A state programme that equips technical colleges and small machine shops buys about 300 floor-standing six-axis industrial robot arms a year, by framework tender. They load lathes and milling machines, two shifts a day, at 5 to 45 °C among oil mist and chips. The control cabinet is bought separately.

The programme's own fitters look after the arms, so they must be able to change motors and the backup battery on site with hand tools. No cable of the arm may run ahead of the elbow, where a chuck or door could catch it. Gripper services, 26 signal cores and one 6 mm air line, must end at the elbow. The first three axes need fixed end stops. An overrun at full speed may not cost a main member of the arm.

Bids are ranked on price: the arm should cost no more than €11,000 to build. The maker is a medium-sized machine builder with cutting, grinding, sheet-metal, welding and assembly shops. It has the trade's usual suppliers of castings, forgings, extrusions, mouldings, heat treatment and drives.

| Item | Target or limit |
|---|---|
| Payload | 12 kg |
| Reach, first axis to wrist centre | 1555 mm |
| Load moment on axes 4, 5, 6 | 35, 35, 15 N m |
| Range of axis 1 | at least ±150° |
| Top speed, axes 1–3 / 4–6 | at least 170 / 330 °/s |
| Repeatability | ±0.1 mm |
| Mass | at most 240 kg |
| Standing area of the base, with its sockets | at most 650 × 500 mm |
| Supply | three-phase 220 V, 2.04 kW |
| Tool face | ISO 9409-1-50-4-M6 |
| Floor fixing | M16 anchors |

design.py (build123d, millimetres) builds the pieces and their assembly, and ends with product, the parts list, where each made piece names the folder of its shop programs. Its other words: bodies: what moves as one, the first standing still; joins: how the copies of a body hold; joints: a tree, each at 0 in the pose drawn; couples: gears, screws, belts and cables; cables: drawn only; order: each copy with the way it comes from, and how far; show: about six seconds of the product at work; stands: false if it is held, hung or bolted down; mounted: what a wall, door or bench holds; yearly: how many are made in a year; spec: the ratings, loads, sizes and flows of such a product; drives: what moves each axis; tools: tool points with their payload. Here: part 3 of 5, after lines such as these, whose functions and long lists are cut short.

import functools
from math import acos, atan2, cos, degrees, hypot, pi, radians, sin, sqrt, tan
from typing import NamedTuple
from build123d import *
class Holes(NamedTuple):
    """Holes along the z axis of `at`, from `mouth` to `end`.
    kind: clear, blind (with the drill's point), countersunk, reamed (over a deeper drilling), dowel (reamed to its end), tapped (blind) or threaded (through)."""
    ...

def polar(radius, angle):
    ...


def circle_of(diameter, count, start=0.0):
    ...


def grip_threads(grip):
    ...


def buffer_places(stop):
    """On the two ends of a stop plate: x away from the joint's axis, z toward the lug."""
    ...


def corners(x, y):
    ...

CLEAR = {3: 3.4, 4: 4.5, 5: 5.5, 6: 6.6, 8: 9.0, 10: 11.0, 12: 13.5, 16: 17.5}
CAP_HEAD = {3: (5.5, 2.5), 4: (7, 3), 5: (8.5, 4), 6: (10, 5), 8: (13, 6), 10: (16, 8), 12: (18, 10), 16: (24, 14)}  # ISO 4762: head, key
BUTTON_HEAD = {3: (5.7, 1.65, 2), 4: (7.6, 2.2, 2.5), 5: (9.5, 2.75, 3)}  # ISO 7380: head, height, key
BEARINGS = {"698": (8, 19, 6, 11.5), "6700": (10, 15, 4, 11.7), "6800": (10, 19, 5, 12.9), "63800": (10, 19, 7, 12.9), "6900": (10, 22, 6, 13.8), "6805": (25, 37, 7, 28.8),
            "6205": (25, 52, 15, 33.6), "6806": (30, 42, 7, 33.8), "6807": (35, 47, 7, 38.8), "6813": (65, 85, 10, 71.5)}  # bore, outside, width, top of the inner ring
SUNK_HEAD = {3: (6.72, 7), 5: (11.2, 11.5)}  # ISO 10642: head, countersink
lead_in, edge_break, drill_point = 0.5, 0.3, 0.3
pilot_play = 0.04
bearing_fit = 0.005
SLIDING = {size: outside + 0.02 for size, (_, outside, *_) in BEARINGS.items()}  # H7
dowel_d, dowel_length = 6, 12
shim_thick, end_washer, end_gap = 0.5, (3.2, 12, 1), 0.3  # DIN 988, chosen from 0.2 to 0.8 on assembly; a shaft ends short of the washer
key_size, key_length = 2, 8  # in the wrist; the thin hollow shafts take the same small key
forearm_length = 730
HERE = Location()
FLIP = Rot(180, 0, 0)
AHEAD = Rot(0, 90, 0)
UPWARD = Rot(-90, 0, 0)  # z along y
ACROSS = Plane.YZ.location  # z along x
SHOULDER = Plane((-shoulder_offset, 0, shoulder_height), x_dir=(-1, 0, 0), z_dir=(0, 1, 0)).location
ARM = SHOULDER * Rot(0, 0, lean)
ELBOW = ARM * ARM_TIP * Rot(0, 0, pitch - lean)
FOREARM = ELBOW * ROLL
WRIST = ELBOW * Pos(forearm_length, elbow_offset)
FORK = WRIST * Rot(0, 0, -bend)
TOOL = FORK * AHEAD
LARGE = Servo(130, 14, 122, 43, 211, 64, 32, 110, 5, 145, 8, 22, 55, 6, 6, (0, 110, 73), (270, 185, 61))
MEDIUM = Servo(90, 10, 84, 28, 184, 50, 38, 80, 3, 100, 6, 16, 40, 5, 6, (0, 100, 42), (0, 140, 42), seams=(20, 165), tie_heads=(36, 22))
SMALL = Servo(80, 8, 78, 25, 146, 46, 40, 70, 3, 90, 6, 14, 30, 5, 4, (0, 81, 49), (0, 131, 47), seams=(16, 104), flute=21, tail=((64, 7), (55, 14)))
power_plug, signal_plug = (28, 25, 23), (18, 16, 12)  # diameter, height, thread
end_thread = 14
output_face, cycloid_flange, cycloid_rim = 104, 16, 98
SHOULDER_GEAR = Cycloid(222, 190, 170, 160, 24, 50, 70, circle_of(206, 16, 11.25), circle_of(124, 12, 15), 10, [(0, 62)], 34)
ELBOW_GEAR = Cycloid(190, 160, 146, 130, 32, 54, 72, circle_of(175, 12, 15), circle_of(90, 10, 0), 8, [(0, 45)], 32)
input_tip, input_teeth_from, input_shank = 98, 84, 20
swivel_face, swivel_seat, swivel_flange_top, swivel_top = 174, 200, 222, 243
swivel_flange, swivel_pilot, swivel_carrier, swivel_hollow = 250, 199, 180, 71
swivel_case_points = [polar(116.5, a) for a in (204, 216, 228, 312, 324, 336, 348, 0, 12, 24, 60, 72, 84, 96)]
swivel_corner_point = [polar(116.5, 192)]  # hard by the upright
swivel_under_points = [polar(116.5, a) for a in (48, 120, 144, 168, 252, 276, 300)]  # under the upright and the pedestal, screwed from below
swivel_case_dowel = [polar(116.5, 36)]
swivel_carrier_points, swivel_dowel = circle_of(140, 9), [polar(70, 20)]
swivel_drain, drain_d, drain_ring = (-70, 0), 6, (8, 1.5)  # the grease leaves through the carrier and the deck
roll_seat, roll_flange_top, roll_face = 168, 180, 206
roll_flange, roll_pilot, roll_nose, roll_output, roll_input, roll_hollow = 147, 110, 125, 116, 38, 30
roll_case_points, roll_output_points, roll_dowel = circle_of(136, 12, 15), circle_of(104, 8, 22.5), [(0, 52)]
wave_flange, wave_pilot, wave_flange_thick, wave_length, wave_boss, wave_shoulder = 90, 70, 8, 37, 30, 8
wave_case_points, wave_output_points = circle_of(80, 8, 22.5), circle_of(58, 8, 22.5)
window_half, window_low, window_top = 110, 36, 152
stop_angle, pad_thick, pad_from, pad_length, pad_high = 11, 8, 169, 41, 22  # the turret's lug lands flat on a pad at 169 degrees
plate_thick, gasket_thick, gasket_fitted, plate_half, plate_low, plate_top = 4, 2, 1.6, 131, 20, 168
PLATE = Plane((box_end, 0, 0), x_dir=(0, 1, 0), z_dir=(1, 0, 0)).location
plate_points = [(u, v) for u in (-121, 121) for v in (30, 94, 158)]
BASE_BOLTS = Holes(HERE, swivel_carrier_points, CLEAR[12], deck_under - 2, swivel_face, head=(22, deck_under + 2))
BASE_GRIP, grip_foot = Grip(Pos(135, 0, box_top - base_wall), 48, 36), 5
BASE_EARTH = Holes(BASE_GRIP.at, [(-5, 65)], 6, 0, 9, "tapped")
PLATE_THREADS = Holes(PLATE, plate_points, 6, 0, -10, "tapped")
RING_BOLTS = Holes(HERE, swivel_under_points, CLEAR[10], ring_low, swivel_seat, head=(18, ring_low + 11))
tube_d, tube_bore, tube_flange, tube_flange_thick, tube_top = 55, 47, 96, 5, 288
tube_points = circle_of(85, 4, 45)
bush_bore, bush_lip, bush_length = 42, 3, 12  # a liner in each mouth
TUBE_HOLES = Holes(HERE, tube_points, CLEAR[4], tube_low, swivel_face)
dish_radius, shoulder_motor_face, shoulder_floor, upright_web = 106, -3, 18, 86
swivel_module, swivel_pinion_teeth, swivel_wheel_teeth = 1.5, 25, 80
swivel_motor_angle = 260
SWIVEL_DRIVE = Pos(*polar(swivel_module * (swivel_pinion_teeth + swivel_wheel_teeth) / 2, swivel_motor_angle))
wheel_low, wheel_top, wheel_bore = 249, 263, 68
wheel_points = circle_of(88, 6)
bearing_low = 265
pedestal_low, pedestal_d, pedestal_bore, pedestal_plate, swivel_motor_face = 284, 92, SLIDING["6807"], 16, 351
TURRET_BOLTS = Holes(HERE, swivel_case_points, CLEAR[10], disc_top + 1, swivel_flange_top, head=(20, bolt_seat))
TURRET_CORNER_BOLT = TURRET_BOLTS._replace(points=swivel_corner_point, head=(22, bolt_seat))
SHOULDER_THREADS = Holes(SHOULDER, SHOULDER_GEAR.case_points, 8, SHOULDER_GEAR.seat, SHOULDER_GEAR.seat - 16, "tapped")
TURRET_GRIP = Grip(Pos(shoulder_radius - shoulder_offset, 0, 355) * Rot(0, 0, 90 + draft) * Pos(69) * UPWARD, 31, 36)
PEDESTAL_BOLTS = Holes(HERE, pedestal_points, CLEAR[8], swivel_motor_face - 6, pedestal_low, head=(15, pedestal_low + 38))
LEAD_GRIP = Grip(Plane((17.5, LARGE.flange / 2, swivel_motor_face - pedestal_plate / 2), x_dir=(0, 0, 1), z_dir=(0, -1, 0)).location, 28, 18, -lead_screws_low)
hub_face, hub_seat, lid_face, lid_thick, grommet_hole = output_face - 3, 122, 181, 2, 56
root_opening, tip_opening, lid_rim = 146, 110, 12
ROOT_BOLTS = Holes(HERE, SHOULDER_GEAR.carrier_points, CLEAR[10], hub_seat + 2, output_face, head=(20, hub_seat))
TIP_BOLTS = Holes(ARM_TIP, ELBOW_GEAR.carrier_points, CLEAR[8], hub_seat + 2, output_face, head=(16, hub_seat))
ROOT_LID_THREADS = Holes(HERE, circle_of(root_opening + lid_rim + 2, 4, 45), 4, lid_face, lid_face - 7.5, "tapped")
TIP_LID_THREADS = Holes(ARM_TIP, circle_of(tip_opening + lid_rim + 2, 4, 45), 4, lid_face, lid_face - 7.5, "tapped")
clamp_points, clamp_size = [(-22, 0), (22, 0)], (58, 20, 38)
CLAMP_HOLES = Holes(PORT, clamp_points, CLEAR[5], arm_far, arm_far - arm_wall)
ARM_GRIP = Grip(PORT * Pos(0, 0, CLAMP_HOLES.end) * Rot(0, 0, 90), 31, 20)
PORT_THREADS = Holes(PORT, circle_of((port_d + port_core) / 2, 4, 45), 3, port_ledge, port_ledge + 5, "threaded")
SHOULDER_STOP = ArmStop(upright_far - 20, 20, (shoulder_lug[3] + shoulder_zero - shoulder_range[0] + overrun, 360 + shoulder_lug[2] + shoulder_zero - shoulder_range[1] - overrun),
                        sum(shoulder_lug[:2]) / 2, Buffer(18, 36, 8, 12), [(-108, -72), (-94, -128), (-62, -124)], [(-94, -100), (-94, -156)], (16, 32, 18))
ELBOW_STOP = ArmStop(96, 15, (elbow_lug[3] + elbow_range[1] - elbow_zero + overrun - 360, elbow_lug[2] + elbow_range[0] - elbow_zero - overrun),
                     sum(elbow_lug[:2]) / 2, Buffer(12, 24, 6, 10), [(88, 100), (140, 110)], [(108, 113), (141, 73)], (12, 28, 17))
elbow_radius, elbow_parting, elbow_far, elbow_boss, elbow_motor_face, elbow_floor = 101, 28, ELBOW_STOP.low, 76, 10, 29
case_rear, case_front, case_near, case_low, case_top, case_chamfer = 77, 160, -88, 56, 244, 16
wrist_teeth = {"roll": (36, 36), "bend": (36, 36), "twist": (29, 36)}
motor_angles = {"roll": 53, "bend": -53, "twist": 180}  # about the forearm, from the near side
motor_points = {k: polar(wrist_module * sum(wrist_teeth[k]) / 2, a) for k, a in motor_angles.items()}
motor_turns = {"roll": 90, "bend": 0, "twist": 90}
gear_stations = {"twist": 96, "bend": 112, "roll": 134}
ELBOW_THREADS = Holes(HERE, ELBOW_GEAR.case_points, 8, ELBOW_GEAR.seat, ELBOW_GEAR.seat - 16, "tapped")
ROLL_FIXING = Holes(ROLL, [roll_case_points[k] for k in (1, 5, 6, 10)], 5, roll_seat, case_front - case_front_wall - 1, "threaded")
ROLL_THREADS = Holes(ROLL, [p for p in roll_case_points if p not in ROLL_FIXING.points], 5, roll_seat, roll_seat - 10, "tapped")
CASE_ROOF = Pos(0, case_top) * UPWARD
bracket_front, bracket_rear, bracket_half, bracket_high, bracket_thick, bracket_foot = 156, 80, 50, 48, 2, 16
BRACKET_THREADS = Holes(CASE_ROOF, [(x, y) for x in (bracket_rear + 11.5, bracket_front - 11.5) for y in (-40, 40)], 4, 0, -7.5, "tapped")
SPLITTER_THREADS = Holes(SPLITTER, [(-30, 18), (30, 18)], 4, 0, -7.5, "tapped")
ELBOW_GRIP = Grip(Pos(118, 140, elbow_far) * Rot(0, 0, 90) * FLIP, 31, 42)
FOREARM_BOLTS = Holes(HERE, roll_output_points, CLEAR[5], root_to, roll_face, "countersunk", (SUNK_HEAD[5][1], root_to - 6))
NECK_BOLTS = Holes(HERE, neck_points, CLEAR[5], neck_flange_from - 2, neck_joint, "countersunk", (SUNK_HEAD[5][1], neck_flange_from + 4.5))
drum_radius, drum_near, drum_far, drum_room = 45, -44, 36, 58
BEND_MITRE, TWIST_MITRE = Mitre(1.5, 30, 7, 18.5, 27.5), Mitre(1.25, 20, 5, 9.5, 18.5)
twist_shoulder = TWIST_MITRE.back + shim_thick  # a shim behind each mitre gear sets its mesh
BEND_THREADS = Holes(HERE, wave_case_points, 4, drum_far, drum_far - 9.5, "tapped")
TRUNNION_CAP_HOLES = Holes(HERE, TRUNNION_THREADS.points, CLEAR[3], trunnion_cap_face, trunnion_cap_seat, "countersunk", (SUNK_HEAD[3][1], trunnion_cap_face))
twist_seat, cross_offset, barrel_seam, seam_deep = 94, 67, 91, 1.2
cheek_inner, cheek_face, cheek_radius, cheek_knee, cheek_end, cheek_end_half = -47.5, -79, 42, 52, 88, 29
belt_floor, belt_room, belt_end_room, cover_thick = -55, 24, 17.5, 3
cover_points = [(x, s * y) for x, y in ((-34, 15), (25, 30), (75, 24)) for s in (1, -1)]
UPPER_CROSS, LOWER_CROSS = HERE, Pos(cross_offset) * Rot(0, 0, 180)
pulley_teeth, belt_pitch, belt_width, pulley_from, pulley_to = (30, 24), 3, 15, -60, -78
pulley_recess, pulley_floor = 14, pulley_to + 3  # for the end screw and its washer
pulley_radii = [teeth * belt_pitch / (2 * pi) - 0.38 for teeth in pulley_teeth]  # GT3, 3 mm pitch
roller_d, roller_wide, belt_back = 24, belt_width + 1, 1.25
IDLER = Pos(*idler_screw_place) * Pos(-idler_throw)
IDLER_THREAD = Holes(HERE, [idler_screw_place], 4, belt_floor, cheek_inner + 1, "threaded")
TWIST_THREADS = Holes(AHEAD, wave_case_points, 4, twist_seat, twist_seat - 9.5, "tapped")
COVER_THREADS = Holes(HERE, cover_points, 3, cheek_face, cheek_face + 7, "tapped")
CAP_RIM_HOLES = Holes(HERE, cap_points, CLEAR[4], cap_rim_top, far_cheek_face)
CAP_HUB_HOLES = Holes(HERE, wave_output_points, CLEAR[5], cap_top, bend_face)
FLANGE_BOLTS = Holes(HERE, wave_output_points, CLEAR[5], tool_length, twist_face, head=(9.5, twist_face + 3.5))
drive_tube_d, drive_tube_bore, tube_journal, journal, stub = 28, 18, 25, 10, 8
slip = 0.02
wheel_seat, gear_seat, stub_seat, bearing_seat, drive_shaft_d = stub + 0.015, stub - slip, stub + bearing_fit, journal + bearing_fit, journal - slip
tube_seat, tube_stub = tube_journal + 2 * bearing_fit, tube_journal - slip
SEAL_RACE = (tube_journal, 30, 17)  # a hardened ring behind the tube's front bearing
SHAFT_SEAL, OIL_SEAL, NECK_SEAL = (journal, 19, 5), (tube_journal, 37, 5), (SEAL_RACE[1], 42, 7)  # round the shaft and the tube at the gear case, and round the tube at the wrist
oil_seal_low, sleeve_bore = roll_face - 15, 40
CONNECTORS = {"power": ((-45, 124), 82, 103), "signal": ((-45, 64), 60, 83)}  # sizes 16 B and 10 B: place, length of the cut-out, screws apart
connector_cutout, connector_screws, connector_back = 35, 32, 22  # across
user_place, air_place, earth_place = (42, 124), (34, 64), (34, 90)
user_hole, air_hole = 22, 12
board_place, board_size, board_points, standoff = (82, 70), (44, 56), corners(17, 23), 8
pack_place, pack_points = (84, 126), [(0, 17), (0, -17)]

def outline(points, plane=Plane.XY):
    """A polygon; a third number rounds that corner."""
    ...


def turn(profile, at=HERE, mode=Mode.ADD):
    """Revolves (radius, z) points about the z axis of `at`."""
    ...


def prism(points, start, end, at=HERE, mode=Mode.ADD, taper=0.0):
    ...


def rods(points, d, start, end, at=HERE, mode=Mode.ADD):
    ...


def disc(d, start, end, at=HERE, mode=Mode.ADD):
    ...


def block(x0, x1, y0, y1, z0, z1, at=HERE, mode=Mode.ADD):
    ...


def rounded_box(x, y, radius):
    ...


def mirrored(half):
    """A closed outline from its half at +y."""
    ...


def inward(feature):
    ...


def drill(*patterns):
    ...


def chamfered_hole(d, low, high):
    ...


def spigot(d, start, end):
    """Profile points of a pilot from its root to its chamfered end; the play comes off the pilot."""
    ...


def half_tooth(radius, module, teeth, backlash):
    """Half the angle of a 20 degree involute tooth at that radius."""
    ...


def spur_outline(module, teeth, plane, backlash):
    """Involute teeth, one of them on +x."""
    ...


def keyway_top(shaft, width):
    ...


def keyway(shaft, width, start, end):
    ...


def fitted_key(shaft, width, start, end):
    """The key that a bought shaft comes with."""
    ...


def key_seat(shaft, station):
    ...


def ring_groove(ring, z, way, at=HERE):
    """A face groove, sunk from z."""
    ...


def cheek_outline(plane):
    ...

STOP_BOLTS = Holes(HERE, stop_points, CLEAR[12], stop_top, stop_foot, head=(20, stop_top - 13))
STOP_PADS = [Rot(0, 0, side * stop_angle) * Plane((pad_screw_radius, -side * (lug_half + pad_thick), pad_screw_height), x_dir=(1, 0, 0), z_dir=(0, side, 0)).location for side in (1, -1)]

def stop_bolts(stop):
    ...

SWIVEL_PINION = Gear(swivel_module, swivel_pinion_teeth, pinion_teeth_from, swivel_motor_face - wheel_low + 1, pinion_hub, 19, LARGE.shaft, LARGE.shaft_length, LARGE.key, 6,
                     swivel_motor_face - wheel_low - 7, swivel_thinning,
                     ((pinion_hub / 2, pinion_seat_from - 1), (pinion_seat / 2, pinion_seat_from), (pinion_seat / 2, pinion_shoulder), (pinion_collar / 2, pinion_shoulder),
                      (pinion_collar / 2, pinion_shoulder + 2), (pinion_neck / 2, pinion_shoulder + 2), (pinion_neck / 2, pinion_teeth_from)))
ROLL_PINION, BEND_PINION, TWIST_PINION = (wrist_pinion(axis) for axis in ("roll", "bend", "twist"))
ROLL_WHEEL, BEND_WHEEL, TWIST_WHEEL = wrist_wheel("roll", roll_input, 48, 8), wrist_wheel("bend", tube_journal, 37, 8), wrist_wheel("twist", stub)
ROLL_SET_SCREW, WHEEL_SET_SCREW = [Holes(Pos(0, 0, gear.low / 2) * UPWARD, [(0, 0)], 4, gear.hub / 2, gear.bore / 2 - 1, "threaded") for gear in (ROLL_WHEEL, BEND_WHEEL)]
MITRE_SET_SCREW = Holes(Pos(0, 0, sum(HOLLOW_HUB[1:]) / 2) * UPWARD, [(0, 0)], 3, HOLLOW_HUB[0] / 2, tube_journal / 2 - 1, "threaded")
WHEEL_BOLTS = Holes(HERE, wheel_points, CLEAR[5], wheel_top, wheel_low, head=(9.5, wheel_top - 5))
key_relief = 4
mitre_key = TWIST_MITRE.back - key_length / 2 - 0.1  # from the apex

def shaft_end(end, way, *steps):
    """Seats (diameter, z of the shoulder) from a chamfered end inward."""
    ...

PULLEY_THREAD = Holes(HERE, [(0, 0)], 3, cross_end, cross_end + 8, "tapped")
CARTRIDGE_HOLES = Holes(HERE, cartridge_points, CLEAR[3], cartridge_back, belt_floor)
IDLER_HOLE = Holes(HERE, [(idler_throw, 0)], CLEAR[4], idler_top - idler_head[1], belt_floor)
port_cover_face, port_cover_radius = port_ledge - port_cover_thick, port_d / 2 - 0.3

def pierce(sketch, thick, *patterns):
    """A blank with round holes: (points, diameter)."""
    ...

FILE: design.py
def about(place, points):
    return [(place[0] + x, place[1] + y) for x, y in points]


def make_wrist_cover():
    with BuildPart() as part:
        pierce(cheek_outline(Plane.XY), cover_thick, (cover_points, CLEAR[3]))
    return part.part


def make_hub_cover(opening, threads):
    with BuildPart() as part:
        disc(opening + 2 * lid_rim + 4, 0, lid_thick)
        disc(grommet_hole, 0, lid_thick, mode=Mode.SUBTRACT)
        rods(threads.points, CLEAR[4], 0, lid_thick, mode=Mode.SUBTRACT)
    return part.part


def make_shoulder_cover():
    return make_hub_cover(root_opening, ROOT_LID_THREADS)


def make_elbow_cover():
    return make_hub_cover(tip_opening, TIP_LID_THREADS)


plate_outline = [(-plate_half, plate_low, 6), (plate_half, plate_low, 6), (plate_half, plate_top, 6), (-plate_half, plate_top, 6)]
CONNECTOR_THREADS = Holes(HERE, [p for place, _, apart in CONNECTORS.values() for p in about(place, corners(apart / 2, connector_screws / 2))], 4, plate_thick, 0, "threaded")
BOARD_THREADS = Holes(HERE, about(board_place, board_points) + about(pack_place, pack_points), 3, plate_thick, 0, "threaded")
EARTH_THREAD = Holes(HERE, [earth_place], 6, plate_thick, 0, "threaded")

def make_connector_plate():
    with BuildPart() as part:
        pierce(outline(plate_outline), plate_thick, (plate_points, CLEAR[6]), ([user_place], user_hole), ([air_place], air_hole))
        for place, length, _ in CONNECTORS.values():
            prism(rounded_box(length / 2, connector_cutout / 2, 3), 0, plate_thick, Pos(*place), Mode.SUBTRACT)
        drill(CONNECTOR_THREADS, BOARD_THREADS, EARTH_THREAD)
    return part.part


def make_gasket():
    with BuildPart() as part:
        pierce(outline(plate_outline), gasket_thick, (plate_points, CLEAR[6]))
        prism([(-window_half, window_low, 14), (window_half, window_low, 14), (window_half, window_top, 14), (-window_half, window_top, 14)], 0, gasket_thick, mode=Mode.SUBTRACT)
    return part.part


bracket_radius, driver_hole, rear_hole = 2, 7, 12
bracket_user, bracket_air = (-14, 27), (26, 30)  # across, height


def make_user_bracket():
    """A bridge with its feet turned in, in the frame of the gear case's roof."""
    t, r = bracket_thick, bracket_radius
    with BuildPart() as part:
        prism([(bracket_rear + bracket_foot, 0), (bracket_rear, 0, r + t), (bracket_rear, bracket_high, r + t), (bracket_front, bracket_high, r + t), (bracket_front, 0, r + t), (bracket_front - bracket_foot, 0),
               (bracket_front - bracket_foot, t), (bracket_front - t, t, r), (bracket_front - t, bracket_high - t, r), (bracket_rear + t, bracket_high - t, r), (bracket_rear + t, t, r), (bracket_rear + bracket_foot, t)],
              -bracket_half, bracket_half, Plane.XZ.location)
        rods(BRACKET_THREADS.points, CLEAR[4], 0, t, mode=Mode.SUBTRACT)
        rods(BRACKET_THREADS.points, driver_hole, bracket_high - t, bracket_high, mode=Mode.SUBTRACT)
        rods([bracket_user], user_hole, bracket_front - t, bracket_front, ACROSS, Mode.SUBTRACT)
        rods([bracket_air], air_hole, bracket_front - t, bracket_front, ACROSS, Mode.SUBTRACT)
        rods([bracket_user, bracket_air], rear_hole, bracket_rear, bracket_rear + t, ACROSS, Mode.SUBTRACT)
    return part.part


board_thick, board_corner, board_hole = 1.6, 2, 3.2


def make_battery_board():
    with BuildPart() as part:
        pierce(outline(rounded_box(board_size[0] / 2, board_size[1] / 2, board_corner)), board_thick, (board_points, board_hole))
    return part.part


# ---------------------------------------------------------------- bought: servo motors (face on z = 0, shaft along +z)
def socket_frame(socket):
    angle, behind, out = socket
    return Pos(0, 0, -behind) * Rot(0, 0, angle) * Pos(out) * AHEAD


def motor_ring(servo):
    return servo.pilot + 2, 1.5


def make_motor(servo):
    """Flange, frame and stator."""
    half, brake_from, seam = servo.flange / 2, -0.68 * servo.length, 0.8
    with BuildPart() as part:
        with BuildSketch():
            RectangleRounded(servo.body, servo.body, 3)
            with Locations(*corners(servo.notch + half / 2, servo.notch + half / 2)):
                RectangleRounded(half, half, servo.screw, mode=Mode.SUBTRACT)
        extrude(amount=-servo.length)
        for behind in servo.seams:
            for angle in range(0, 360, 90):
                block(servo.body / 2 - seam, servo.body, -half, half, -behind, -behind - seam, Rot(0, 0, angle), Mode.SUBTRACT)
        if servo.flute:
            rods(corners(servo.body / 2, servo.flute) + corners(servo.flute, servo.body / 2), 3, -servo.seams[0], -servo.seams[1], mode=Mode.SUBTRACT)
        if servo.tie_heads:
            rods(corners(*servo.tie_heads), 7, -servo.length, -servo.length - 4)
        prism(rounded_box(half, half, servo.screw + 2), -servo.flange_thick, 0)
        turn([(0, 0), *spigot(servo.pilot, 0, servo.pilot_high), (0, servo.pilot_high)])
        rods(circle_of(servo.circle, 4, 45), CLEAR[servo.screw], -servo.flange_thick, 0, mode=Mode.SUBTRACT)
        disc(servo.shaft + 3.1, -servo.length, servo.pilot_high, mode=Mode.SUBTRACT)
        disc(0.5 * servo.body + 1, brake_from + 6, -servo.flange_thick - 6, mode=Mode.SUBTRACT)
        disc(0.72 * servo.body, 8 - servo.length, brake_from, mode=Mode.SUBTRACT)
        for socket, plug in ((servo.power_socket, power_plug), (servo.signal_socket, signal_plug)):
            disc(plug[2], -1, 8, socket_frame(socket))
            disc(plug[0], servo.body / 2 - socket[2] - 1, 0, socket_frame(socket))
        ring_groove(motor_ring(servo), 0, -1)
    return part.part


def make_rotor(servo):
    """Shaft, magnets, brake disc and encoder disc."""
    journal_r, brake_from = servo.shaft / 2 + 1.5, -0.68 * servo.length
    with BuildPart() as part:
        turn([(0, servo.shaft_length), *reversed(spigot(servo.shaft + pilot_play / 2, servo.pilot_high, servo.shaft_length)), (journal_r, servo.pilot_high), (journal_r, -servo.flange_thick - 6.1),
              (servo.body / 4, -servo.flange_thick - 6.1), (servo.body / 4, brake_from + 6.1), (journal_r, brake_from + 6.1), (journal_r, brake_from - 4), (0.3 * servo.body, brake_from - 4),
              (0.3 * servo.body, brake_from - 8), (journal_r, brake_from - 8), (journal_r, -servo.length - 8), (0.36 * servo.cap, -servo.length - 8), (0.36 * servo.cap, -servo.length - 10), (0, -servo.length - 10)])
        fitted_key(servo.shaft, servo.key, servo.shaft_length / 3, servo.shaft_length - key_relief - 1)
        disc(servo.end_screw, servo.shaft_length - end_thread, servo.shaft_length, mode=Mode.SUBTRACT)
    return part.part


def make_brake(servo):
    """Coil housing, armature and the plate on which the disc is pressed."""
    outer, inner, top = 0.36 * servo.body, servo.shaft / 2 + 3, -0.68 * servo.length
    with BuildPart() as part:
        turn([(inner, top), (outer, top), (outer, 8 - servo.length), (inner, 8 - servo.length), (inner, top - 8.2), (0.3 * servo.body + 1, top - 8.2), (0.3 * servo.body + 1, top - 3.8), (inner, top - 3.8)])
    return part.part


def make_encoder(servo):
    with BuildPart() as part:
        prism(rounded_box(servo.cap / 2, servo.cap / 2, 5), -servo.length, -servo.length - servo.cap_length)
        for square, length in servo.tail:
            prism(rounded_box(square / 2, square / 2, square / 4), -servo.length, -servo.length - length)
        disc(servo.cap - 8, -servo.length, -servo.length - 12, mode=Mode.SUBTRACT)
        disc(servo.cap - 8, -servo.length - 14, 3 - servo.length - servo.cap_length, mode=Mode.SUBTRACT)
        disc(8, -servo.length, -servo.length - 15, mode=Mode.SUBTRACT)
    return part.part


def make_plug(plug):
    d, high, thread = plug
    with BuildPart() as part:
        turn([(thread / 2, 0), (d / 2, 0), (d / 2, high, 3), (0, high), (0, 8), (thread / 2, 8)])
    return part.part


# ---------------------------------------------------------------- bought: reducers, with their teeth left out
def case_ring(gear):
    return gear.pilot + 1.5, 1.5


def carrier_ring(gear):
    return gear.carrier - 12, 2


centre_ring = (30, 2)  # keeps the grease from the bolt holes


def carrier_threads(gear):
    return Holes(HERE, gear.carrier_points, gear.carrier_screw, output_face, output_face - 20, "tapped")


def make_cycloid_case(gear):
    """Housing with the pin ring and the outer races of both main bearings."""
    inner, pilot = gear.carrier / 2 + 0.05, spigot(gear.pilot, gear.seat, gear.pilot_from)
    with BuildPart() as part:
        turn([(inner, gear.back), (gear.body / 2, gear.back), (gear.body / 2, gear.pilot_from), *reversed(pilot), (gear.flange / 2, gear.seat), (gear.flange / 2, gear.seat + cycloid_flange),
              (gear.pilot / 2, gear.seat + cycloid_flange), (gear.pilot / 2, cycloid_rim), (inner, cycloid_rim), (inner, 84), (inner - 8, 84), (inner - 8, 48), (inner, 48)])
        rods(gear.case_points, CLEAR[8], gear.seat, gear.seat + cycloid_flange, mode=Mode.SUBTRACT)
        ring_groove(case_ring(gear), gear.seat, 1)
    return part.part


def make_cycloid_carrier(gear):
    """Output flange, cranks, cycloid discs and hold flange."""
    outer, sleeve = gear.carrier / 2 - pilot_play / 2, gear.sleeve / 2 + 1
    with BuildPart() as part:
        turn([(sleeve, gear.back + 2), (outer, gear.back + 2), (outer, 47.95), (outer - 8, 47.95), (outer - 8, 84.05), (outer, 84.05), (outer, output_face - lead_in), (outer - lead_in, output_face),
              (11, output_face), (11, 70), (sleeve, 70)])
        drill(carrier_threads(gear))
        rods(gear.dowel, dowel_d, output_face - 6, output_face, mode=Mode.SUBTRACT)
        for ring in (carrier_ring(gear), centre_ring):
            ring_groove(ring, output_face, -1)
    return part.part


def input_screw_seat(servo, face):
    return face + servo.shaft_length + 39


def make_input_gear(gear, servo, face):
    tip = face + servo.shaft_length
    with BuildPart() as part:
        disc(gear.sleeve, face + 12, tip + 8)
        disc(input_shank - 4, tip + 8, input_teeth_from)
        extrude(spur_outline(1, 19, Plane.XY.offset(input_teeth_from), 0.1), amount=input_tip - input_teeth_from, dir=(0, 0, 1))
        disc(servo.shaft, face, tip, mode=Mode.SUBTRACT)
        keyway(servo.shaft, servo.key, face, tip - key_relief)
        drill(Holes(HERE, [(0, 0)], CLEAR[6], input_tip, tip, head=(11, input_screw_seat(servo, face))))
    return part.part


SWIVEL_CARRIER_THREADS = Holes(HERE, swivel_carrier_points, 12, swivel_face, swivel_face + 24, "tapped")
SWIVEL_TUBE_THREADS = Holes(HERE, tube_points, 4, swivel_face, swivel_face + 9, "tapped")
CENTRE_GEAR_THREADS = Holes(HERE, wheel_points, 5, wheel_low, swivel_top + 0.5, "threaded")
swivel_case_ring, swivel_carrier_ring, tube_ring = (swivel_pilot + 4, 2), (swivel_carrier - 14, 2), (swivel_hollow + 2, 1.5)


def make_swivel_case():
    inner = swivel_carrier / 2 + 0.05
    with BuildPart() as part:
        turn([(inner, swivel_seat - 4), *reversed(spigot(swivel_pilot, swivel_seat, swivel_seat - 4)), (swivel_flange / 2, swivel_seat), (swivel_flange / 2, swivel_flange_top),
              *spigot(swivel_pilot, swivel_flange_top, swivel_top), (inner, swivel_top), (inner, 228), (inner - 8, 228), (inner - 8, 204), (inner, 204)])
        rods(swivel_case_points + swivel_corner_point + swivel_under_points, CLEAR[10], swivel_seat, swivel_flange_top, mode=Mode.SUBTRACT)
        rods(swivel_case_dowel, dowel_d, swivel_seat, swivel_flange_top, mode=Mode.SUBTRACT)
        ring_groove(swivel_case_ring, swivel_flange_top, -1)
        ring_groove(swivel_case_ring, swivel_seat, 1)
    return part.part


def make_swivel_carrier():
    outer = swivel_carrier / 2 - pilot_play / 2
    with BuildPart() as part:
        turn([(swivel_hollow / 2, swivel_face), (outer - lead_in, swivel_face), (outer, swivel_face + lead_in), (outer, 203.95), (outer - 8, 203.95), (outer - 8, 228.05), (outer, 228.05),
              (outer, swivel_top - 2), (38.05, swivel_top - 2), (38.05, 219.95), (swivel_hollow / 2, 219.95)])
        drill(SWIVEL_CARRIER_THREADS, SWIVEL_TUBE_THREADS)
        rods(swivel_dowel, dowel_d, swivel_face, swivel_face + 6, mode=Mode.SUBTRACT)
        rods([swivel_drain], drain_d, swivel_face, swivel_top, mode=Mode.SUBTRACT)
        for ring, at in ((swivel_carrier_ring, HERE), (tube_ring, HERE), (drain_ring, Pos(*swivel_drain))):
            ring_groove(ring, swivel_face, 1, at)
    return part.part


def make_centre_gear():
    seat = BEARINGS["6813"][0] / 2 + bearing_fit
    with BuildPart() as part:
        turn([(30, 220), (38, 220), (38, swivel_top - 1), (50, swivel_top - 1), (50, wheel_low), ((wheel_bore - pilot_play) / 2, wheel_low), ((wheel_bore - pilot_play) / 2, bearing_low),
              (seat, bearing_low), (seat, bearing_low + 9.5), (30, bearing_low + 9.5)])
        rods(wheel_points, 5, swivel_top - 1, wheel_low, mode=Mode.SUBTRACT)
    return part.part


ROLL_OUTPUT_THREADS = Holes(HERE, roll_output_points, 5, roll_face, roll_face - 12, "tapped")
roll_dowel_seat = dowel_d + 0.03  # room for retaining compound: pressing would load the crossed-roller bearing
roll_ring, wave_ring = (roll_pilot + 4, 2), (wave_pilot + 2, 1)


def make_roll_spline():
    """Circular spline and the outer race of the crossed-roller bearing."""
    with BuildPart() as part:
        turn([(22.05, roll_seat - 6), *reversed(spigot(roll_pilot, roll_seat, roll_seat - 6)), (roll_flange / 2, roll_seat), (roll_flange / 2, roll_flange_top), *spigot(roll_nose, roll_flange_top, roll_face - 8),
              (58.05, roll_face - 8), (58.05, roll_flange_top + 10), (60, roll_flange_top + 10), (60, roll_flange_top + 2), (44, roll_flange_top + 2), (44, roll_seat), (22.05, roll_seat)])
        rods(roll_case_points, CLEAR[5], roll_seat, roll_flange_top, mode=Mode.SUBTRACT)
        ring_groove(roll_ring, roll_seat, 1)
    return part.part


def make_roll_output():
    """Flexspline and the inner race."""
    outer, seal_top = (roll_output - pilot_play) / 2, oil_seal_low + OIL_SEAL[2]
    with BuildPart() as part:
        turn([(42, roll_seat + 1), (43.9, roll_seat + 1), (43.9, roll_flange_top + 2.05), (59.95, roll_flange_top + 2.05), (59.95, roll_flange_top + 9.95), (outer, roll_flange_top + 9.95), (outer, roll_face - lead_in),
              (outer - lead_in, roll_face), (SLIDING["6805"] / 2 + lead_in, roll_face), (SLIDING["6805"] / 2, roll_face - lead_in), (SLIDING["6805"] / 2, seal_top), (OIL_SEAL[1] / 2, seal_top),
              (OIL_SEAL[1] / 2, oil_seal_low), (16.5, oil_seal_low), (16.5, oil_seal_low - 1), (19.05, oil_seal_low - 1), (19.05, oil_seal_low - 5), (42, oil_seal_low - 5)])
        rods(roll_output_points, 5, roll_face - 12, roll_face, mode=Mode.SUBTRACT)
        rods(roll_dowel, roll_dowel_seat, roll_face - 6, roll_face, mode=Mode.SUBTRACT)
    return part.part


def make_roll_generator():
    low, seat = gear_stations["roll"], gear_stations["roll"] + ROLL_WHEEL.high
    with BuildPart() as part:
        turn([(roll_hollow / 2, low), *shaft_end(low, 1, (roll_input - slip, seat)), (22, seat), (22, roll_seat + 0.05), (41.9, roll_seat + 0.05), (41.9, roll_flange_top),
              (19, roll_flange_top), (19, oil_seal_low - 1.05), (roll_hollow / 2, oil_seal_low - 1.05)])
        block(roll_hollow / 2 + 1, keyway_top(roll_input, key_size) - 0.3, 0.01 - key_size / 2, key_size / 2 - 0.01, low + 1, seat)
    return part.part


def make_wave_spline():
    back, rim = shim_thick - wave_shoulder, (wave_flange - pilot_play) / 2
    with BuildPart() as part:
        turn([(6.05, back), (wave_boss / 2, back), (wave_boss / 2, -4), *reversed(spigot(wave_pilot, 0, -4)), (rim - 1, 0), (rim, 1), (rim, wave_flange_thick), (31, wave_flange_thick), (31, wave_flange_thick - 2),
              (33, wave_flange_thick - 2), (33, 3), (27, 3), (27, -0.5), (6.05, -0.5)])
        rods(wave_case_points, CLEAR[4], 0, wave_flange_thick, mode=Mode.SUBTRACT)
        ring_groove(wave_ring, 0, 1)
    return part.part


def make_wave_output():
    with BuildPart() as part:
        turn([(25.5, 0), (26.9, 0), (26.9, 3.05), (32.95, 3.05), (32.95, wave_flange_thick - 2.05), (30.95, wave_flange_thick - 2.05), (30.95, wave_flange_thick + 0.5),
              *spigot(wave_pilot, wave_flange_thick + 0.5, wave_length), (0, wave_length), (0, 30), (5.05, 30), (5.05, 24), (25.5, 24)])
        rods(wave_output_points, 5, wave_length - 11, wave_length, mode=Mode.SUBTRACT)
    return part.part


wave_end = end_gap - wave_shoulder - shim_thick - (TWIST_MITRE.back - TWIST_MITRE.front)
wave_key = mitre_key - twist_shoulder - wave_shoulder
WAVE_THREAD = Holes(HERE, [(0, 0)], 3, wave_end, wave_end + 8, "tapped")


def make_wave_generator():
    with BuildPart() as part:
        turn([(0, wave_end), *shaft_end(wave_end, 1, (gear_seat, -wave_shoulder)), (6, -wave_shoulder), (6, -0.45), (25.4, -0.45), (25.4, 8), (5, 8), (5, 29.95), (0, 29.95)])
        key_seat(stub, wave_key)
        drill(WAVE_THREAD)
    return part.part


# ---------------------------------------------------------------- bought: gears, belt, bearings, seals
@functools.cache
def mitre_teeth(mitre):
    """Its apex is the origin and its back toward +z; a tooth stands on +x."""
    radius, m = mitre.module * mitre.teeth / 2, mitre.module
    small = 1 - mitre.face / (radius * sqrt(2))
    on_back_cone = lambda height, share=1: (share * (radius + height / sqrt(2)), share * (radius - height / sqrt(2)))
    virtual = mitre.teeth * sqrt(2)
    pitch_r = m * virtual / 2
    flank = []
    for height in (-1.25 * m, -0.45 * m, 0.3 * m, 1.15 * m):
        half_gap = radians(180 / virtual - half_tooth(pitch_r + height, m, virtual, 0.16 * m))
        flank.append(((pitch_r + height) * cos(half_gap) - pitch_r, (pitch_r + height) * sin(half_gap)))
    with BuildPart() as gap:
        loft([outline([(share * u, share * v) for u, v in mirrored(flank)], Plane((share * radius, 0, share * radius), x_dir=(1, 0, -1), z_dir=(1, 0, 1))) for share in (small - 0.1, 1.15)], ruled=True)
    heel, toe = on_back_cone(-2 * m), on_back_cone(m, small)
    with BuildPart() as part:
        turn([(0, mitre.front), (toe[0] - (mitre.front - toe[1]), mitre.front), toe, on_back_cone(m), heel, (heel[0], mitre.back), (0, mitre.back)])
        with PolarLocations(0, mitre.teeth, 180 / mitre.teeth):
            add(gap.part, mode=Mode.SUBTRACT)
    return part.part


def make_mitre_gear(mitre, shaft, hub=None, set_screw=None):
    """A hub takes the thrust through a shim to the inner ring of a bearing, or to a shoulder."""
    back = hub[2] if hub else mitre.back
    with BuildPart() as part:
        add(mitre_teeth(mitre))
        if hub:
            disc(mitre.module * mitre.teeth, hub[1], back, mode=Mode.SUBTRACT)
            disc(*hub)
        chamfered_hole(shaft, mitre.front, back)
        keyway(shaft, key_size, 0, back)
        if set_screw:
            drill(set_screw)
    return part.part


def make_pulley(teeth, radius):
    with BuildPart() as part:
        disc(2 * radius, pulley_to, pulley_from)
        rods(circle_of(2 * radius - 0.6, teeth), 1.9, pulley_to, pulley_from, mode=Mode.SUBTRACT)
        for z in (pulley_to, pulley_from - 1):
            disc(round(2 * radius + 4), z, z + 1)
        disc(pulley_recess, pulley_to, pulley_floor, mode=Mode.SUBTRACT)
        chamfered_hole(stub, pulley_floor, pulley_from)
        keyway(stub, key_size, pulley_floor, pulley_from)
    return part.part


def belt_outline(gap):
    """So far off both pulleys, and bent inward by the idler, whose radius counts as negative."""
    wheels = [(Vector(0, 0), pulley_radii[0]), (Vector(cross_offset, 0), pulley_radii[1]), (IDLER.position, -roller_d / 2 - belt_back - 0.02)]
    normals = [degrees(atan2(b.Y - a.Y, b.X - a.X) - acos((r - s) / (b - a).length)) for (a, r), (b, s) in zip(wheels, wheels[1:] + wheels[:1])]
    on = lambda k, angle: wheels[k % 3][0] + Vector(polar(wheels[k % 3][1] + gap, angle))
    with BuildSketch(Plane.XY.offset((pulley_from + pulley_to - belt_width) / 2)) as sketch:
        with BuildLine():
            for k, (start, end) in enumerate(zip(normals[-1:] + normals, normals)):
                wrap = (end - start) % 360 - 360 * (wheels[k][1] < 0)
                ThreePointArc(on(k, start), on(k, start + wrap / 2), on(k, end))
                Line(on(k, end), on(k + 1, end))
        make_face()
    return sketch.sketch


def make_belt():
    """Its back; the teeth are left out."""
    with BuildPart() as part:
        extrude(belt_outline(belt_back), amount=belt_width, dir=(0, 0, 1))
        extrude(belt_outline(0.02), amount=belt_width, dir=(0, 0, 1), mode=Mode.SUBTRACT)
    return part.part


def raceway(radius, width, play):
    """The balls are drawn as a ridge of the outer ring that runs in the inner ring's groove."""
    return [(radius + play, 0.3 * width + play), (radius - 0.5 + play, 0.3 * width + play), (radius - 0.5 + play, 0.7 * width - play), (radius + play, 0.7 * width - play)]


def make_inner_ring(size):
    hole, _, width, top = BEARINGS[size]
    with BuildPart() as part:
        turn([(0, 0), (top / 2, 0), *raceway(top / 2, width, 0), (top / 2, width), (0, width)])
        chamfered_hole(hole, 0, width)
    return part.part


def make_outer_ring(size):
    _, outside, width, top = BEARINGS[size]
    shoulder, shield, rim = (outside + top) / 4 + 0.2, top / 2 + 0.03, outside / 2
    with BuildPart() as part:
        turn([(shoulder, 0), (rim - edge_break, 0), (rim, edge_break), (rim, width - edge_break), (rim - edge_break, width), (shoulder, width),
              (shoulder, width - 0.3), (shield, width - 0.3), *reversed(raceway(top / 2, width, 0.03)), (shield, 0.3), (shoulder, 0.3)])
    return part.part


def make_lip_seal(seal):
    """The lip is drawn 0.3 into its shaft."""
    inner, outer, width = seal[0] / 2, seal[1] / 2, seal[2]
    wall = min(1.5, (outer - inner) / 3)
    lip = inner + 5 / 3 * wall
    with BuildPart() as part:
        turn([(outer, 0), (outer, width), (outer - wall, width), (outer - wall, wall), (lip, wall), (lip, 0.8 * width), (inner + 0.6, 0.8 * width), (inner - 0.3, 0.6 * width), (inner + 1, 0)])
    return part.part


def make_seal_race():
    hole, outside, width = SEAL_RACE
    with BuildPart() as part:
        turn([(0, 0), (outside / 2, 0), (outside / 2, width - 1), (outside / 2 - edge_break, width), (0, width)])
        chamfered_hole(hole, 0, width)
    return part.part


steady_lip = 1.5


def make_steady_ring():
    """Rubber round the middle bearing of the drive shaft, drawn 0.1 into the tube."""
    _, outside, width, _ = BEARINGS["6700"]
    rim, seat, lip = drive_tube_bore / 2 + 0.1, outside / 2, outside / 2 - 0.6
    with BuildPart() as part:
        turn([(lip, -steady_lip), (rim - 1, -steady_lip), (rim, 0), (rim, width), (rim - 1, width + steady_lip), (lip, width + steady_lip), (lip, width), (seat, width), (seat, 0), (lip, 0)])
    return part.part


def make_o_ring(ring):
    with BuildPart() as part:
        Torus((ring[0] + ring[1]) / 2, ring[1] / 2)
    return part.part


# ---------------------------------------------------------------- bought: fasteners
def hex_socket(key, top, depth):
    prism(circle_of(key / cos(radians(30)), 6), top, top - depth, mode=Mode.SUBTRACT)


def shank(d, length):
    tip = min(0.12 * d, 0.6)
    return [(0, -length), (d / 2 - tip, -length), (d / 2, tip - length), (d / 2, 0)]


@functools.cache
def make_screw(standard, d, length):
    with BuildPart() as part:
        if standard == "ISO4762":
            head, key = CAP_HEAD[d]
            turn(shank(d, length) + [(head / 2, 0), (head / 2, 0.9 * d), (head / 2 - 0.09 * d, d), (0, d)])
            hex_socket(key, d, 0.55 * d)
        elif standard == "ISO10642":
            head = SUNK_HEAD[d][0]
            turn(shank(d, length)[:-1] + [(d / 2, (d - head) / 2), (head / 2, 0), (0, 0)])
            hex_socket(0.6 * d, 0, 0.45 * d)
        elif standard == "ISO7380":
            head, high, key = BUTTON_HEAD[d]
            turn(shank(d, length) + [(head / 2, 0), (head / 2, 0.15 * high), (0.455 * head, 0.4 * high), (0.6 * key, high), (0, high)])
            hex_socket(key, high, 0.6 * high)
        else:
            turn(shank(d, length) + [(0, 0)])
            hex_socket(d / 2, 0, 0.39 * d)
    return part.part


def make_dowel(d, length):
    with BuildPart() as part:
        disc(d, 0, length)
        chamfer(part.edges().filter_by(GeomType.CIRCLE), d / 10)
    return part.part


def make_hole_cap():
    """Two barbs, drawn 0.3 into the counterbore's wall."""
    wall = SUNK_HEAD[5][1] / 2
    barbs = [point for z in (-1.2, -2.6) for point in ((wall - 0.05, z), (wall + 0.3, z), (wall - 0.05, z - 1.1))]
    with BuildPart() as part:
        turn([(0, 0), (wall - 0.05, 0), *barbs, (wall - 0.05, -4), (wall - 1.2, -4), (wall - 1.2, -1), (0, -1)])
    return part.part


def make_key():
    with BuildPart() as part:
        with BuildSketch():
            SlotOverall(key_length, key_size)
        extrude(amount=key_size)
    return part.part


MITRE_SHIM, HUB_SHIM, BEARING_SHIM = (stub, 14, shim_thick), (tube_journal, 35, shim_thick), (42, 52, shim_thick)


def make_washer(hole, outside, thick):
    with BuildPart() as part:
        disc(outside, 0, thick)
        disc(hole, 0, thick, mode=Mode.SUBTRACT)
    return part.part


def make_standoff():
    with BuildPart() as part:
        prism(circle_of(6.3, 6), 0, standoff)
        disc(3, -plate_thick, 0)
        disc(3, 2, standoff, mode=Mode.SUBTRACT)
    return part.part


# ---------------------------------------------------------------- bought: harness fittings (panel on z = 0, mating side toward +z)
def make_connector(kind):
    """Its contacts sit in modules that unclip from the frame and pass through the cable tube, so that the harness comes out whole."""
    _, cutout, apart = CONNECTORS[kind]
    half = apart / 2
    with BuildPart() as part:
        prism(rounded_box(half + 5, 21.5, 4), 0, 4)
        prism(rounded_box(half - 5, 21.5, 5), 4, 27)
        prism(rounded_box(cutout / 2 - 2, 16, 3), -connector_back, 0)
        prism(rounded_box(half - 9.5, 17.5, 3), 14, 27, mode=Mode.SUBTRACT)
        if kind == "power":
            rods([(x, y) for x in (-28, -14) for y in (-9, 0, 9)], 4, 14, 24)
            rods([(7 * k, 6.5 * (row - 1.5)) for k in range(5) for row in range(4)], 2.5, 14, 24)
        else:
            prism(rounded_box(half - 12, 15, 2), 14, 26)
            rods([(6 * (k - 4), 6.5 * (row - 1.5)) for k in range(9) for row in range(4)], 2, 16, 26, mode=Mode.SUBTRACT)
        rods(corners(half, connector_screws / 2), CLEAR[4], 0, 4, mode=Mode.SUBTRACT)
    return part.part


def make_user_socket():
    with BuildPart() as part:
        turn([(0, -14), (user_hole / 2, -14), (user_hole / 2, 0), (14, 0), (14, 3), (12, 3), (12, 13), (10, 13), (10, 6), (0, 6)])
    return part.part


def make_air_fitting():
    with BuildPart() as part:
        prism(circle_of(16, 6), 0, 4)
        disc(air_hole, -14, 11)
        disc(6, -14, 11, mode=Mode.SUBTRACT)
    return part.part


def make_panel_nut(d):
    with BuildPart() as part:
        prism(circle_of(1.2 * d + 4, 6), 0, 4)
        disc(d, 0, 4, mode=Mode.SUBTRACT)
    return part.part


def make_grommet():
    inner, seat = ARM_GRIP.bore / 2 + 0.5, grommet_hole / 2
    with BuildPart() as part:
        turn([(inner, -2, 1), (seat + 2.5, -2), (seat + 2.5, 0), (seat, 0), (seat, lid_thick), (seat + 4, lid_thick), (seat + 4, lid_thick + 3, 1.5), (inner, lid_thick + 3, 1.5)])
    return part.part


def make_tube_bush():
    """Its lip lies on z = 0, and its shank is drawn 0.02 into the tube."""
    inner, shank = bush_bore / 2, tube_bore / 2 + 0.02
    with BuildPart() as part:
        turn([(inner, -bush_length, 1), (shank - 0.5, -bush_length), (shank, 1 - bush_length), (shank, 0), (tube_d / 2, 0), (tube_d / 2, bush_lip), (inner, bush_lip, bush_lip - 0.2)])
    return part.part


lug_thick, lug_length, lug_barrel, nut_high = 0.8, 18, 4.5, 5.2


def make_earth_lug():
    with BuildPart() as part:
        disc(11, 0, lug_thick)
        block(0, lug_length, -lug_barrel / 2, lug_barrel / 2, 0, lug_thick)
        rods([(0, lug_barrel / 2 + 0.1)], lug_barrel, lug_length / 2, lug_length, ACROSS)
        disc(6.4, 0, lug_thick, mode=Mode.SUBTRACT)
    return part.part


def make_earth_nut():
    with BuildPart() as part:
        prism(circle_of(10 / cos(radians(30)), 6), 0, nut_high)
        turn([(3, 0), (5, 0), (6, 0.8), (6, nut_high - 0.8), (5, nut_high), (3, nut_high)], mode=Mode.INTERSECT)
    return part.part


# The lines by diameter, and their places across a bundle: two power trunks, encoder trunk, user line and air tube; power and encoder lead of J1 and of J2.
TRUNKS, LEADS = (12, 12, 10, 8, 6), (11, 6, 11, 6)
TRUNK_PLACES = [(-7.8, -2.8), (4.7, -6.9), (-3.6, 8.6), (9.9, 3), (5.5, 9.9)]
LEAD_PLACES = [(0, 6.5), (9, 0), (0, -6.5), (-9, 0)]
TUBE_PLACES = [(-13.8, -1.2), (-0.4, -3.3), (-10.1, 10.9), (0.2, 8.3), (-0.3, 16.9), (11.3, 8.9), (16.9, 0.5), (11.8, -8.2), (-2, -16)]
grip_length = 20


# The clamps, their inserts and the grommets open to take the harness; each is drawn shut, in one piece
def make_insert(grip, lines, places):
    """Rubber with a hole for each line; the clamp squeezes it 0.3 all round."""
    with BuildPart() as part:
        disc(grip.bore + 0.6, 0, grip_length)
        for d, place in zip(lines, places):
            rods([place], d, 0, grip_length, mode=Mode.SUBTRACT)
    return part.part


def make_harness_clamp():
    """It hangs under z = 0, and the harness runs through it along y."""
    wide, long, high = clamp_size
    with BuildPart() as part:
        prism([(-wide / 2, 0), (wide / 2, 0), (wide / 2, high, 12), (-wide / 2, high, 12)], -long / 2, long / 2, UPWARD)
        rods([(0, ARM_GRIP.drop)], ARM_GRIP.bore, -long, long, UPWARD, Mode.SUBTRACT)
        rods(clamp_points, 5, -10, 0, mode=Mode.SUBTRACT)
    return part.part


def make_harness_grip(grip):
    half, points = grip.bore / 2 + 4, grip_threads(grip).points
    reach, low = points[0][1] + 7, -grip.drop - half
    with BuildPart() as part:
        prism([(reach, 0), (reach, -grip_foot), (half, -grip_foot), (half, low, half - 4), (-half, low, half - 4), (-half, -grip_foot), (-reach, -grip_foot), (-reach, 0)],
              -grip_length / 2, grip_length / 2, ACROSS)
        rods([(0, -grip.drop)], grip.bore, -grip_length, grip_length, ACROSS, Mode.SUBTRACT)
        rods(points, CLEAR[5], -grip_foot, 0, mode=Mode.SUBTRACT)
    return part.part


splitter_high = 50


def make_splitter():
    with BuildPart() as part:
        prism(rounded_box(36, 24, 5), 0, 3)
        prism(rounded_box(25, 24, 5), 3, splitter_high)
        rods(SPLITTER_THREADS.points, CLEAR[4], 0, 3, mode=Mode.SUBTRACT)
    return part.part


def make_battery_pack():
    with BuildPart() as part:
        prism(rounded_box(17, 21, 3), 0, 2)
        prism(rounded_box(17, 13, 3), 2, 54)
        rods(pack_points, CLEAR[3], 0, 2, mode=Mode.SUBTRACT)
    return part.part


# ---------------------------------------------------------------- places
def facing(at, z, way, turn=0.0):
    """On the z axis of a frame, with its own z that way."""
    return at * Pos(0, 0, z) * Rot(0, 0, turn) * (HERE if way > 0 else FLIP)


def heads(frame, holes, z=None, way=None):
    """Places of screws whose heads bear at z and whose shanks run the way the holes do."""
    z = (holes.head[1] if holes.head else holes.mouth) if z is None else z
    if holes.kind == "countersunk":
        z += inward(holes) * next(wide - head for head, wide in SUNK_HEAD.values() if wide == holes.head[0]) / 2
    return [facing(frame * holes.at * Pos(*p), z, -(way or inward(holes))) for p in holes.points]


def pins(frame, points, middle, length=dowel_length):
    return [frame * Pos(*p, middle - length / 2) for p in points]


SWIVEL_MOTOR = facing(SWIVEL_DRIVE, swivel_motor_face, -1)
SHOULDER_MOTOR = facing(SHOULDER, shoulder_motor_face, 1, 270)
ELBOW_MOTOR = facing(ELBOW, elbow_motor_face, 1, 180)
WRIST_MOTORS = {k: facing(FOREARM * Pos(*motor_points[k]), case_rear, 1, motor_turns[k]) for k in motor_points}
SWIVEL_ROTOR = facing(SWIVEL_DRIVE, swivel_motor_face, -1, swivel_motor_angle + 180)
SWIVEL_GEAR = Rot(0, 0, swivel_motor_angle + 180 / swivel_wheel_teeth)
WRIST_ROTORS = {k: facing(FOREARM * Pos(*motor_points[k]), case_rear, 1, motor_angles[k] + 180 + (motor_angles[k] * wheel + 180) / pinion) for k, (pinion, wheel) in wrist_teeth.items()}
BEND_GEAR, TWIST_GEAR = WRIST * Pos(0, 0, drum_far), TOOL * Pos(0, 0, twist_seat)


def meshing(driver, teeth, frame):
    """The place, on the z axis of `frame`, of the mitre gear whose gaps take the teeth of `driver`."""
    contact = (Plane(driver).z_dir + Plane(frame).z_dir).normalized()
    phase = lambda at: degrees(atan2(contact.dot(Plane(at).y_dir), contact.dot(Plane(at).x_dir)))
    return frame * Rot(0, 0, phase(frame) + phase(driver) + 180 / teeth)


BEND_DRIVER = TWIST_DRIVER = facing(FOREARM, forearm_length, -1)
BEND_DRIVEN = meshing(BEND_DRIVER, BEND_MITRE.teeth, WRIST)
UPPER_MITRE = meshing(TWIST_DRIVER, TWIST_MITRE.teeth, FORK * UPPER_CROSS * FLIP)
LOWER_MITRE = FORK * LOWER_CROSS * FLIP
TWIST_DRIVEN = meshing(LOWER_MITRE, TWIST_MITRE.teeth, FORK * Pos(cross_offset) * AHEAD)
CROSS_SHAFTS = [UPPER_MITRE * FLIP, LOWER_MITRE * FLIP]
GENERATORS = [TWIST_DRIVEN * Pos(0, 0, twist_seat - cross_offset), BEND_DRIVEN * Pos(0, 0, drum_far)]
CARTRIDGES = [FORK * UPPER_CROSS, FORK * LOWER_CROSS]
PANEL = PLATE * Pos(0, 0, gasket_fitted)
EARTH_LUGS = [facing(PANEL * Pos(*earth_place), 0, -1, 180), facing(PANEL * Pos(*earth_place), -lug_thick, -1, 35), facing(BASE_EARTH.at * Pos(*BASE_EARTH.points[0]), 0, -1)]
BRACKET = ELBOW * CASE_ROOF
BRACKET_FACE = BRACKET * ACROSS
BOARD = facing(PANEL * Pos(*board_place), -standoff, -1)
STOP_PLATES = [(SHOULDER * Pos(0, 0, SHOULDER_STOP.low), SHOULDER_STOP), (ELBOW * Pos(0, 0, ELBOW_STOP.low), ELBOW_STOP)]
BUFFER_PLACES = [[place * seat for seat in buffer_places(stop)] for place, stop in STOP_PLATES]
ROLL_WHEEL_PLACE, BEND_WHEEL_PLACE = [facing(FOREARM, gear_stations[axis] + gear.high, -1) for axis, gear in (("roll", ROLL_WHEEL), ("bend", BEND_WHEEL))]
SOLID_MITRES = [*[(place, TWIST_MITRE) for place in (TWIST_DRIVER, UPPER_MITRE, LOWER_MITRE, TWIST_DRIVEN)], (BEND_DRIVEN, BEND_MITRE)]

MOTORS = [(LARGE, SWIVEL_MOTOR), (LARGE, SHOULDER_MOTOR), (MEDIUM, ELBOW_MOTOR), *[(SMALL, WRIST_MOTORS[k]) for k in ("roll", "bend", "twist")]]


def motor_screws(servo, place):
    return [facing(place * Pos(*p), -servo.flange_thick, -1) for p in circle_of(servo.circle, 4, 45)]


def plug_place(place, socket):
    return place * socket_frame(socket)


def set_screw(frame, holes, length, shaft=tube_stub):
    """Its tip bears on the shaft."""
    return heads(frame, holes, shaft / 2 + length)


# Screws by what they hold: standard, thread, length, places. Cap screws are class 12.9, tightened to 60% of their torque in aluminium.
# All are set in threadlocker; the plugs, the neck sleeve, the bend cap, the trunnion cap and the wrist cover in liquid sealant.
SCREWS = {
    "Swivel carrier screw": ("ISO4762", 12, 35, heads(HERE, BASE_BOLTS)),
    "Swivel case screw": ("ISO4762", 10, 100, heads(HERE, TURRET_BOLTS) + heads(HERE, TURRET_CORNER_BOLT)),
    "Clamp ring screw": ("ISO4762", 10, 50, heads(HERE, RING_BOLTS)),
    "Cable tube screw": ("ISO4762", 4, 12, heads(HERE, TUBE_HOLES)),
    "Swivel wheel screw": ("ISO4762", 5, 16, heads(SWIVEL_GEAR, WHEEL_BOLTS)),
    "Pedestal screw": ("ISO4762", 8, 50, heads(SWIVEL_DRIVE, PEDESTAL_BOLTS)),
    "Swivel pinion screw": ("ISO4762", 6, 50, [SWIVEL_ROTOR * Pos(0, 0, SWIVEL_PINION.screw_seat)]),
    "Swivel motor screw": ("ISO4762", 8, 30, motor_screws(LARGE, SWIVEL_MOTOR)),
    "Stop block screw": ("ISO4762", 12, 55, heads(HERE, STOP_BOLTS)),
    "Stop pad screw": ("ISO7380", 5, 16, [place * Pos(0, 0, pad_thick) for place in STOP_PADS]),
    "Shoulder stop screw": ("ISO4762", 8, 25, heads(STOP_PLATES[0][0], stop_bolts(SHOULDER_STOP))),
    "Elbow stop screw": ("ISO4762", 8, 20, heads(STOP_PLATES[1][0], stop_bolts(ELBOW_STOP))),
    "Shoulder case screw": ("ISO4762", 8, 30, heads(HERE, SHOULDER_THREADS, SHOULDER_GEAR.seat + cycloid_flange)),
    "Shoulder carrier screw": ("ISO4762", 10, 35, heads(ARM, ROOT_BOLTS)),
    "Shoulder input screw": ("ISO4762", 6, 50, [SHOULDER * Pos(0, 0, input_screw_seat(LARGE, shoulder_motor_face))]),
    "Shoulder motor screw": ("ISO4762", 8, 25, motor_screws(LARGE, SHOULDER_MOTOR)),
    "Shoulder cover screw": ("ISO7380", 4, 8, heads(ARM, ROOT_LID_THREADS, lid_face + lid_thick)),
    "Clamp screw": ("ISO7380", 5, 16, heads(ARM, CLAMP_HOLES)),
    "Round cover screw": ("ISO7380", 3, 10, heads(ARM, PORT_THREADS, port_cover_face)),
    "Elbow case screw": ("ISO4762", 8, 30, heads(ELBOW, ELBOW_THREADS, ELBOW_GEAR.seat + cycloid_flange)),
    "Elbow carrier screw": ("ISO4762", 8, 35, heads(ARM, TIP_BOLTS)),
    "Elbow input screw": ("ISO4762", 6, 50, [ELBOW * Pos(0, 0, input_screw_seat(MEDIUM, elbow_motor_face))]),
    "Elbow motor screw": ("ISO4762", 6, 20, motor_screws(MEDIUM, ELBOW_MOTOR)),
    "Elbow cover screw": ("ISO7380", 4, 8, heads(ARM, TIP_LID_THREADS, lid_face + lid_thick)),
    "Roll case screw": ("ISO4762", 5, 20, heads(ELBOW, ROLL_THREADS, roll_flange_top) + heads(ELBOW, ROLL_FIXING, roll_flange_top)),
    "Forearm screw": ("ISO10642", 5, 45, heads(FOREARM, FOREARM_BOLTS)),
    "Roll pinion screw": ("ISO4762", 4, 45, [WRIST_ROTORS["roll"] * Pos(0, 0, ROLL_PINION.screw_seat)]),
    "Bend pinion screw": ("ISO4762", 4, 20, [WRIST_ROTORS["bend"] * Pos(0, 0, BEND_PINION.screw_seat)]),
    "Twist pinion screw": ("ISO4762", 4, 12, [WRIST_ROTORS["twist"] * Pos(0, 0, TWIST_PINION.screw_seat)]),
    "Wrist motor screw": ("ISO4762", 6, 16, [p for place in WRIST_MOTORS.values() for p in motor_screws(SMALL, place)]),
    "Neck screw": ("ISO10642", 5, 20, heads(FOREARM, NECK_BOLTS)),
    "Bend case screw": ("ISO4762", 4, 16, heads(WRIST, BEND_THREADS, drum_far + wave_flange_thick)),
    "Trunnion cap screw": ("ISO10642", 3, 8, heads(WRIST, TRUNNION_CAP_HOLES)),
    "Cap hub screw": ("ISO4762", 5, 16, heads(FORK, CAP_HUB_HOLES)),
    "Cap rim screw": ("ISO7380", 4, 12, heads(FORK, CAP_RIM_HOLES)),
    "Cartridge screw": ("ISO7380", 3, 10, [p for place in CARTRIDGES for p in heads(place, CARTRIDGE_HOLES)]),
    "Pulley screw": ("ISO7380", 3, 8, [p for place in CROSS_SHAFTS for p in heads(place, PULLEY_THREAD, pulley_floor - end_washer[2])]),
    "Mitre screw": ("ISO7380", 3, 8, [facing(place, mitre.front - end_washer[2], -1) for place, mitre in SOLID_MITRES]),
    "Roll set screw": ("ISO4026", 4, 5, set_screw(ROLL_WHEEL_PLACE, ROLL_SET_SCREW, 5, roll_input - slip)),
    "Wheel set screw": ("ISO4026", 4, 6, set_screw(BEND_WHEEL_PLACE, WHEEL_SET_SCREW, 6)),
    "Mitre set screw": ("ISO4026", 3, 4, set_screw(BEND_DRIVER, MITRE_SET_SCREW, 4)),
    "Idler screw": ("ISO7380", 4, 30, heads(FORK, IDLER_THREAD, IDLER_HOLE.mouth)),
    "Wrist cover screw": ("ISO7380", 3, 8, heads(FORK, COVER_THREADS, cheek_face - cover_thick)),
    "Twist case screw": ("ISO4762", 4, 16, heads(FORK, TWIST_THREADS, twist_seat + wave_flange_thick)),
    "Tool flange screw": ("ISO4762", 5, 12, heads(TOOL, FLANGE_BOLTS)),
    "Bracket screw": ("ISO4762", 4, 8, heads(ELBOW, BRACKET_THREADS, bracket_thick)),
    "Splitter screw": ("ISO4762", 4, 8, heads(ELBOW, SPLITTER_THREADS, 3)),
    "Base grip screw": ("ISO4762", 5, 12, heads(HERE, grip_threads(BASE_GRIP), -grip_foot)),
    "Turret grip screw": ("ISO4762", 5, 12, heads(HERE, grip_threads(TURRET_GRIP), -grip_foot)),
    "Lead grip screw": ("ISO4762", 5, 12, heads(SWIVEL_DRIVE, grip_threads(LEAD_GRIP), -grip_foot)),
    "Elbow grip screw": ("ISO4762", 5, 12, heads(ELBOW, grip_threads(ELBOW_GRIP), -grip_foot)),
    "Plate screw": ("ISO4762", 6, 12, heads(HERE, PLATE_THREADS, gasket_fitted + plate_thick)),
    "Connector screw": ("ISO4762", 4, 8, heads(PANEL, CONNECTOR_THREADS, plate_thick + 4)),
